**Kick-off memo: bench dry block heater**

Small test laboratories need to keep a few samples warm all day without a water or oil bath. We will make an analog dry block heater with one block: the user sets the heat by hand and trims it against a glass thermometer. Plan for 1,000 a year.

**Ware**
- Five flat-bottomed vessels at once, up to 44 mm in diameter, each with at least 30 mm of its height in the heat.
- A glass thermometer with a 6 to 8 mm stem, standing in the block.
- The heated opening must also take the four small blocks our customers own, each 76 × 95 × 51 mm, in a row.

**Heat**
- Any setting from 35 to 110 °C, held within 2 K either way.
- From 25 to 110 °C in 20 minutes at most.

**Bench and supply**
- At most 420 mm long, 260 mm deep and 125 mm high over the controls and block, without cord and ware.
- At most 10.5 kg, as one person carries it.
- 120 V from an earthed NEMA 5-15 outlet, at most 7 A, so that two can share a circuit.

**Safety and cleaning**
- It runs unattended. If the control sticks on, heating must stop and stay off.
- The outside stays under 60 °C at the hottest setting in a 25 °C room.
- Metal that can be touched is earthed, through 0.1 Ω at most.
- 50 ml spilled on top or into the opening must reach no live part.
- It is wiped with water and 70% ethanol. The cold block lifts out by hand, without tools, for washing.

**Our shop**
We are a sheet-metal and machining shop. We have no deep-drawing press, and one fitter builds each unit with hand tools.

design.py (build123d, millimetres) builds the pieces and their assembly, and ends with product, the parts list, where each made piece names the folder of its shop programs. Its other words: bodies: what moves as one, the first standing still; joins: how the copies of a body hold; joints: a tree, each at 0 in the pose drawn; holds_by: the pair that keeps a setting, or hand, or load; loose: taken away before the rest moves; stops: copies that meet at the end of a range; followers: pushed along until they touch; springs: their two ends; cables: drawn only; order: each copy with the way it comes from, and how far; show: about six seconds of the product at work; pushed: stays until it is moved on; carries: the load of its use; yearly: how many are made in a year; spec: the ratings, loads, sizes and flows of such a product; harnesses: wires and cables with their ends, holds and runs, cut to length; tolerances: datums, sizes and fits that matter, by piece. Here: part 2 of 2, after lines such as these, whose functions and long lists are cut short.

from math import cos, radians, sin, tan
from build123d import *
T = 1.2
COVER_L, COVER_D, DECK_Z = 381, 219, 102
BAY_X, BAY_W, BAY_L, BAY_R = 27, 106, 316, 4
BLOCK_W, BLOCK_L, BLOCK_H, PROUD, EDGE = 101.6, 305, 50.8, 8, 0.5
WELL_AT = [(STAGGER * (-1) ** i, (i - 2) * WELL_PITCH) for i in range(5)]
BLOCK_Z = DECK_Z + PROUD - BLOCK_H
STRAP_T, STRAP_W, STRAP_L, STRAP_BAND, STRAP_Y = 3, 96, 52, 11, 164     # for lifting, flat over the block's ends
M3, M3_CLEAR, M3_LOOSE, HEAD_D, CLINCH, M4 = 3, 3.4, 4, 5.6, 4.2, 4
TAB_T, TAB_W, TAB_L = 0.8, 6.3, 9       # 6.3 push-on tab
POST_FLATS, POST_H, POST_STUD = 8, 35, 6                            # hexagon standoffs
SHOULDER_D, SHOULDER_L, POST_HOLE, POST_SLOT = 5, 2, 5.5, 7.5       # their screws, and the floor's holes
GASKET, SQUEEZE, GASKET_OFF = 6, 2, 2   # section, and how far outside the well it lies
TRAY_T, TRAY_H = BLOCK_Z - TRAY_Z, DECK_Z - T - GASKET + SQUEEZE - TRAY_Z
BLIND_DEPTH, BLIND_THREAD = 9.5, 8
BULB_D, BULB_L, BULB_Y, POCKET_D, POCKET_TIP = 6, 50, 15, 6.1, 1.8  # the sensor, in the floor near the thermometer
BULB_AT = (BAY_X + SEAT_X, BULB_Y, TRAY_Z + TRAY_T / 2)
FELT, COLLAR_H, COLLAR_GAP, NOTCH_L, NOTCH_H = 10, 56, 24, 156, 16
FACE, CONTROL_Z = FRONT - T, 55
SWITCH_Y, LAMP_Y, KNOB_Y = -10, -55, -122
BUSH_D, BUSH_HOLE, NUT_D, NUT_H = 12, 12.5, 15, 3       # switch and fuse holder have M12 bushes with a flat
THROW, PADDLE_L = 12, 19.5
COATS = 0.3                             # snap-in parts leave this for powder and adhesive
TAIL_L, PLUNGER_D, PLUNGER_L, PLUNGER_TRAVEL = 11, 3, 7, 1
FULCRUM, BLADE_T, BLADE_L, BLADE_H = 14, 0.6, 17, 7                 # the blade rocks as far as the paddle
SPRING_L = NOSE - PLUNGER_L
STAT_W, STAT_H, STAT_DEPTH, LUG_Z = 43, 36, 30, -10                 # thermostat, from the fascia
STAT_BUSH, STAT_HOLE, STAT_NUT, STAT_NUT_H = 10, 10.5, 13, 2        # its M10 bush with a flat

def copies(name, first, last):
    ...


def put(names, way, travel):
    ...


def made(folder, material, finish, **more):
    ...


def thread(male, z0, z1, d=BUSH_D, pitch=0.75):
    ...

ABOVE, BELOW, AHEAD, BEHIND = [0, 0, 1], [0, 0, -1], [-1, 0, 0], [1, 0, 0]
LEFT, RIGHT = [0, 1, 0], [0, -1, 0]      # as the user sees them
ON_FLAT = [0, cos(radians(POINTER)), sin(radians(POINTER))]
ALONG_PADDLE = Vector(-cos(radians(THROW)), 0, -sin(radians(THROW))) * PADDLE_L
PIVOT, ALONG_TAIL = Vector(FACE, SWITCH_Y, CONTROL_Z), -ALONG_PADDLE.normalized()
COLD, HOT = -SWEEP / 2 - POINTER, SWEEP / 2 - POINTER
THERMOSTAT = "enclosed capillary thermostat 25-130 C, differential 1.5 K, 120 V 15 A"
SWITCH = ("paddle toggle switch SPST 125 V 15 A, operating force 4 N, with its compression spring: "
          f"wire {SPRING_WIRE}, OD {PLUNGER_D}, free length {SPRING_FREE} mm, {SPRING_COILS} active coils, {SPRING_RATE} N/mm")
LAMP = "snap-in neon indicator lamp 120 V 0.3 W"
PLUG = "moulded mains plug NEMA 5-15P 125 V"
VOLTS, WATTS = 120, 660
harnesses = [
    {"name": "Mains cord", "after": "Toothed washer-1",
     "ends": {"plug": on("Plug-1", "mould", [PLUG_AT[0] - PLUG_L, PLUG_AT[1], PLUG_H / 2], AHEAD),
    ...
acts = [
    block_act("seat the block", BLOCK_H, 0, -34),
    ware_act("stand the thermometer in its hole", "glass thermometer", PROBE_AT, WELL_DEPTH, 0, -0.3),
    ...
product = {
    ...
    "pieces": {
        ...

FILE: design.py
        "Strap screw": {"bought": "ISO7045 M3x8", "finish": "stainless steel"},
        "Heated tray": made("tray", "aluminium A356", "black paint"),
        "Pressure plate": made("pressure_plate", "galvanised steel DX51D", "zinc steel"),
        "Cutoff clip": made("cutoff_clip", "stainless spring steel 301", "stainless steel", flexible=True),
        "Insulation pad": made("pad", "ceramic fibre board", "white felt"),
        "Insulation mat": made("mat", "felt", "white felt"),            # needled glass fibre for 550 C
        "Insulation collar": made("collar", "felt", "white felt"),      # the same glass fibre
        "Knob": made("knob", "bakelite", "black plastic"),
        "Knob insert": made("knob_insert", "brass C360", "brass"),
        "Knob cap": made("knob_cap", "bakelite", "black plastic"),
        "Heater": {"bought": "mica strip heater 120 V 660 W, 280 x 63.5, with leads", "finish": "zinc steel", "grams": 330},
        "Gasket": {"bought": "self-adhesive closed-cell silicone sponge strip 6 x 6, extra soft, 200 C",
                   "material": "foam", "finish": "black rubber", "grams": 8},       # its ends are joined with silicone
        "Thermostat": {"bought": THERMOSTAT, "finish": "zinc steel", "grams": 55,
                       "threads": thread(True, -2 * T, STAT_NUT_H + COATS, STAT_BUSH)},
        "Thermostat spindle": {"bought": THERMOSTAT, "finish": "brass", "grams": 6},
        "Thermostat nut": {"bought": "panel nut M10x0.75", "finish": "nickel", "grams": 1,
                           "threads": thread(False, 0, STAT_NUT_H, STAT_BUSH)},
        "Sensor bulb": {"bought": "sensing bulb 6 x 50, supplied on the thermostat's capillary", "finish": "stainless steel", "grams": 6},
        "Bulb washer": {"bought": "wide washer ISO7093 M3", "finish": "zinc steel"},
        "Thermal cutoff": {"bought": "thermal fuse 184 C 250 V 10 A in a glass-fibre sleeve", "finish": "white plastic", "grams": 3},
        "Power switch": {"bought": SWITCH, "finish": "black plastic", "grams": 16, "threads": thread(True, -2 * T, NUT_H)},
        "Switch paddle": {"bought": SWITCH, "finish": "#d3203c plastic", "grams": 1},
        "Switch spring": {"bought": SWITCH, "material": "spring steel", "finish": "zinc steel"},
        "Switch plunger": {"bought": SWITCH, "material": "PA6", "finish": "white plastic"},
        "Contact blade": {"bought": SWITCH, "material": "brass C260", "finish": "brass"},
        "Switch nut": {"bought": "round face nut M12x0.75", "finish": "black plastic", "grams": 1, "threads": thread(False, 0, NUT_H)},
        "Lamp": {"bought": LAMP, "finish": "chrome", "grams": 6},
        "Lamp lens": {"bought": LAMP, "finish": "white plastic", "grams": 1},
        "Fuse holder": {"bought": "panel fuse holder 5x20 with fuse T8 A 250 V", "finish": "black plastic", "grams": 7,
                        "threads": thread(True, -9, 0)},
        "Fuse holder nut": {"bought": "panel nut M12x0.75", "finish": "black plastic", "grams": 1, "threads": thread(False, 0, NUT_H)},
        "Strain relief": {"bought": "snap-in strain relief bushing for 7.8 cord", "material": "PA6", "finish": "black plastic"},
        "Terminal block": {"bought": "ceramic terminal block 2-way 250 V 20 A", "finish": "white ceramic", "grams": 20},
        "Tie mount": {"bought": "push-in cable tie mount for a 4.8 hole", "material": "PA6", "finish": "white plastic"},
        "Plug": {"bought": PLUG, "finish": "black plastic", "grams": 22},
        "Plug blade": {"bought": PLUG, "finish": "brass", "grams": 1},
        "Plug earth pin": {"bought": PLUG, "finish": "brass", "grams": 1},
        "Cover earth tab": {"bought": "weld-on earth tab 6.3", "material": "stainless steel 304", "finish": "stainless steel"},
        "Plate earth tab": {"bought": "screw-on earth tab 6.3", "material": "steel DC01", "finish": "nickel"},
        "Earth stud": {"bought": "STUD M4x12"},
        "Toothed washer": {"bought": "toothed lock washer DIN6798 M4", "finish": "zinc steel"},
        "Earth nut": {"bought": "ISO4032 M4"},
        "Cover screw": {"bought": "ISO7045 M3x8"},
        "Clinch nut": {"bought": "CLINCH M3"},
        "Short screw": {"bought": "ISO7045 M3x6"},
        "Clamp screw": {"bought": "ISO7045 M3x12"},
        "Standoff": {"bought": "hexagon standoff M4x35 male-female", "material": "stainless steel 303", "finish": "stainless steel",
                     "threads": thread(True, POST_H, POST_H + POST_STUD, M4, 0.7) + thread(False, 0, BLIND_DEPTH, M4, 0.7)},
        "Standoff screw": {"bought": "shoulder screw 5 x 2, M4", "material": "stainless steel 303", "finish": "stainless steel",
                           "threads": thread(True, -SHOULDER_L, -SHOULDER_L - POST_STUD, M4, 0.7)},
        "Standoff washer": {"bought": "DIN137 M5"},
        "Spring washer": {"bought": "DIN137 M3"},
        "Set screw": {"bought": "ISO4026 M3x5"},        # fitted with thread lock
    },
    "bodies": {
        "case": ["Base-1"],
        "block": ["Block-1", *copies("Lifting strap", 1, 2), *copies("Strap washer", 1, 4), *copies("Strap screw", 1, 4)],
        "paddle": ["Switch paddle-1", "Switch spring-1"],
        "plunger": ["Switch plunger-1"],
        "blade": ["Contact blade-1"],
        "knob": ["Knob-1", "Knob insert-1", "Knob cap-1", "Thermostat spindle-1", "Set screw-1"],
    },
    "joins": [
        *[[name, "Base-1", "snap"] for name in [*copies("Foot", 1, 4), *copies("Tie mount", 1, 3), "Lamp-1", "Strain relief-1"]],
        *[[name, "Base-1", "press"] for name in [*copies("Clinch nut", 1, 3), "Earth stud-1", "Earth stud-2"]],    # self-clinching
        ["Fascia-1", "Base-1", "glue"], ["Earth stud-3", "Fascia-1", "press"],
        ["Cover clip-1", "Cover-1", "weld"], ["Cover earth tab-1", "Cover-1", "weld"],      # spot welds
        ["Insulation pad-1", "Base-1", "rests"], ["Insulation mat-1", "Insulation pad-1", "rests"],
        ["Gasket-1", "Heated tray-1", "glue"], ["Insulation collar-1", "Heated tray-1", "glue"],    # dabs of silicone hold the collar
        ["Knob-1", "Knob insert-1", "overmould"], ["Knob cap-1", "Knob-1", "glue"],
    ],
    "joints": [
        {"name": "power", "type": "hinge", "on": "case", "moves": "paddle", "at": PIVOT,
         "axis": [0, 1, 0], "range": [0, 2 * THROW], "holds_by": ["Switch plunger-1", "Contact blade-1"]},
        {"name": "plunger", "type": "slide", "on": "paddle", "moves": "plunger", "at": PIVOT + ALONG_TAIL * TAIL_L,
         "axis": ALONG_TAIL, "range": [-PLUNGER_TRAVEL, 0]},
        {"name": "contact", "type": "hinge", "on": "case", "moves": "blade", "at": [FACE + FULCRUM, SWITCH_Y, CONTROL_Z],
         "axis": RIGHT, "range": [0, 2 * THROW]},
        {"name": "heat", "type": "hinge", "on": "case", "moves": "knob", "at": [FACE, KNOB_Y, CONTROL_Z],
         "axis": [1, 0, 0], "range": [COLD, HOT], "holds_by": ["Thermostat-1", "Thermostat spindle-1"]},
        {"name": "lift", "type": "slide", "on": "case", "moves": "block", "at": [BAY_X, 0, BLOCK_Z],
         "axis": [0, 0, 1], "range": [0, BLOCK_H], "loose": True},
    ],
    "stops": [
        *[{"joint": "power", "at": at, "between": ["Switch paddle-1", "Power switch-1"]} for at in (0, 2 * THROW)],
        *[{"joint": "contact", "at": at, "between": ["Contact blade-1", "Power switch-1"]} for at in (0, 2 * THROW)],
        *[{"joint": "heat", "at": at, "between": ["Thermostat spindle-1", "Thermostat-1"]} for at in (COLD, HOT)],
        {"joint": "lift", "at": 0, "between": ["Block-1", "Heated tray-1"]},
    ],
    "followers": [
        {"joint": "contact", "between": ["Contact blade-1", "Switch paddle-1"], "pushed": True},
        {"joint": "plunger", "between": ["Switch plunger-1", "Contact blade-1"], "toward": 1},
    ],
    "springs": [{"copy": "Switch spring-1", "from": ["paddle", PIVOT], "to": ["plunger", PIVOT + ALONG_TAIL * SPRING_L]}],
    "cables": [{"d": 2, "finish": "white felt", "through": [       # the thermostat's capillary, in a glass-fibre sleeve
        ["case", [FACE + STAT_DEPTH, KNOB_Y, CONTROL_Z + STAT_H / 3], BEHIND], ["case", [-54, -95, 76], LEFT],
        ["case", [-54, -10, 76], LEFT], ["case", [-54, 10, 64], [0, 1, -2]], ["case", list(BULB_AT), BEHIND]]}],
    "order": [
        {"put": ["Base-1"]},
        put(["Earth stud-1", "Earth stud-2", "Clinch nut-3", *copies("Foot", 1, 4)], BELOW, 20),
        put(["Clinch nut-1", "Clinch nut-2"], AHEAD, 10),
        {"group": "fascia", "steps": [{"put": ["Fascia-1"]}, put("Earth stud-3", AHEAD, 15)]},
        put("@fascia", AHEAD, 15),
        *[{"put": [name], "path": [[12, 0, 0], [0, 0, 40]]} for name in ("Toothed washer-3", "Earth nut-3")],
        {"put": ["Power switch-1", "Switch paddle-1", "Switch spring-1", "Switch plunger-1", "Contact blade-1"],
         "path": [[6, 0, 0], list(-ALONG_PADDLE), [10, 0, 70]]},
        {"put": ["Switch nut-1"], "path": [[-3.2, 0, 0], list(ALONG_PADDLE)]},
        put(["Lamp-1", "Lamp lens-1"], AHEAD, 35),
        {"put": ["Thermostat-1", "Thermostat spindle-1"], "path": [[20, 0, 0], [0, 0, 70]]},
        put("Thermostat nut-1", AHEAD, 20),
        put(["Fuse holder-1", "Strain relief-1"], BEHIND, 35),      # the bushing goes in closed round the cord
        put("Fuse holder nut-1", AHEAD, 35),
        put(["Terminal block-1", *copies("Tie mount", 1, 3)], ABOVE, 100),
        put("Clamp screw-9", ABOVE, 100),
        put(["Plug-1", "Plug blade-1", "Plug blade-2", "Plug earth pin-1"], ABOVE, 30),
        put(["Toothed washer-1", "Toothed washer-2"], ABOVE, 100),
        put("Earth nut-1", ABOVE, 100),
        put("Insulation pad-1", ABOVE, 100),
        put("Insulation mat-1", ABOVE, 100),
        {"group": "hot", "steps": [
            {"put": ["Heated tray-1"]},
            put(["Heater-1", "Thermal cutoff-1", "Plate earth tab-1"], BELOW, 20),
            put(["Pressure plate-1", "Cutoff clip-1"], BELOW, 20),
            put(copies("Spring washer", 1, 10), BELOW, 20),
            put([*copies("Clamp screw", 1, 8), "Short screw-1", "Short screw-2"], BELOW, 20),
            put([*copies("Standoff", 1, 4), "Insulation collar-1"], BELOW, 80),
            put("Gasket-1", ABOVE, 10)]},
        put("@hot", ABOVE, 95),
        put(copies("Standoff washer", 1, 4), BELOW, 20),
        put(copies("Standoff screw", 1, 4), BELOW, 20),
        {"put": ["Sensor bulb-1"], "path": [[-BULB_L - FELT, 0, 0], [0, 0, 60]]},      # in heat-sink paste
        *[{"put": [name], "path": [[-20, 0, 0], [0, 0, 60]]} for name in ("Bulb washer-1", "Short screw-3")],
        # The knob is moulded round its insert, not pushed onto it
        {"group": "knob", "steps": [{"put": ["Knob insert-1"]}, put("Knob-1", AHEAD, 20), put("Knob cap-1", AHEAD, 10)]},
        put("@knob", AHEAD, 25),
        put("Set screw-1", ON_FLAT, 20),
        put("Earth nut-2", ABOVE, 100),
        {"group": "cover", "steps": [{"put": ["Cover-1"]}, put(["Cover clip-1", "Cover earth tab-1"], BELOW, 45)]},
        {"put": ["@cover"], "path": [[8, 0, SQUEEZE], [0, 0, 45]]},     # the clip's tongue draws it down onto the gasket
        put(["Cover screw-1", "Cover screw-2"], BEHIND, 15),
        {"group": "block", "steps": [
            {"put": ["Block-1"]},
            put(copies("Lifting strap", 1, 2), ABOVE, 20),
            put(copies("Strap washer", 1, 4), ABOVE, 20),
            put(copies("Strap screw", 1, 4), ABOVE, 20)]},
        put("@block", ABOVE, 50),
    ],
    "show": [
        {"move": {"lift": BLOCK_H}, "seconds": 1}, {"move": {"lift": 0}, "seconds": 1},
        {"move": {"heat": COLD}, "seconds": 1}, {"move": {"power": 2 * THROW}, "seconds": 0.5},
        {"move": {"heat": HOT}, "seconds": 1.5}, {"light": True, "seconds": 1.5},
    ],
    "carries": [{"on": ["Block-1"], "newtons": 10}],        # five full vessels and the thermometer
    "harnesses": harnesses,
    "tolerances": {     # the faces that pass the heat are flat within 0.1
        "Block": {"general": "ISO 2768-mK", "datums": [[0, 0, 0], [BLOCK_W / 2, 0, PROUD], [0, BLOCK_L / 2, PROUD]],
                  "features": [{"at": [0, 0, 0], "place": 0.05, "ra": 1.6},
                               *[{"at": [x, y, BLOCK_H / 2], "size": [0, 0.2], "ra": 1.6} for x, y in WELL_AT]]},
        "Heated tray": {"general": "ISO 2768-mK", "datums": [[0, 0, 0]],
                        "features": [{"at": [0, 0, z], "place": 0.05, "ra": 1.6} for z in (0, TRAY_T)]}},
    "spec": {"size": [COVER_L, 234, DECK_Z + PROUD + STRAP_T + TAB_T + 2.4], "grams": 8600, "volts": VOLTS, "watts": WATTS,
             "hot": {"Heater-1": 160}, "range_c": [25, 125], "mates": [], "wetted": [], "meets": ["water", "ethanol"],
             "acts": acts},
}
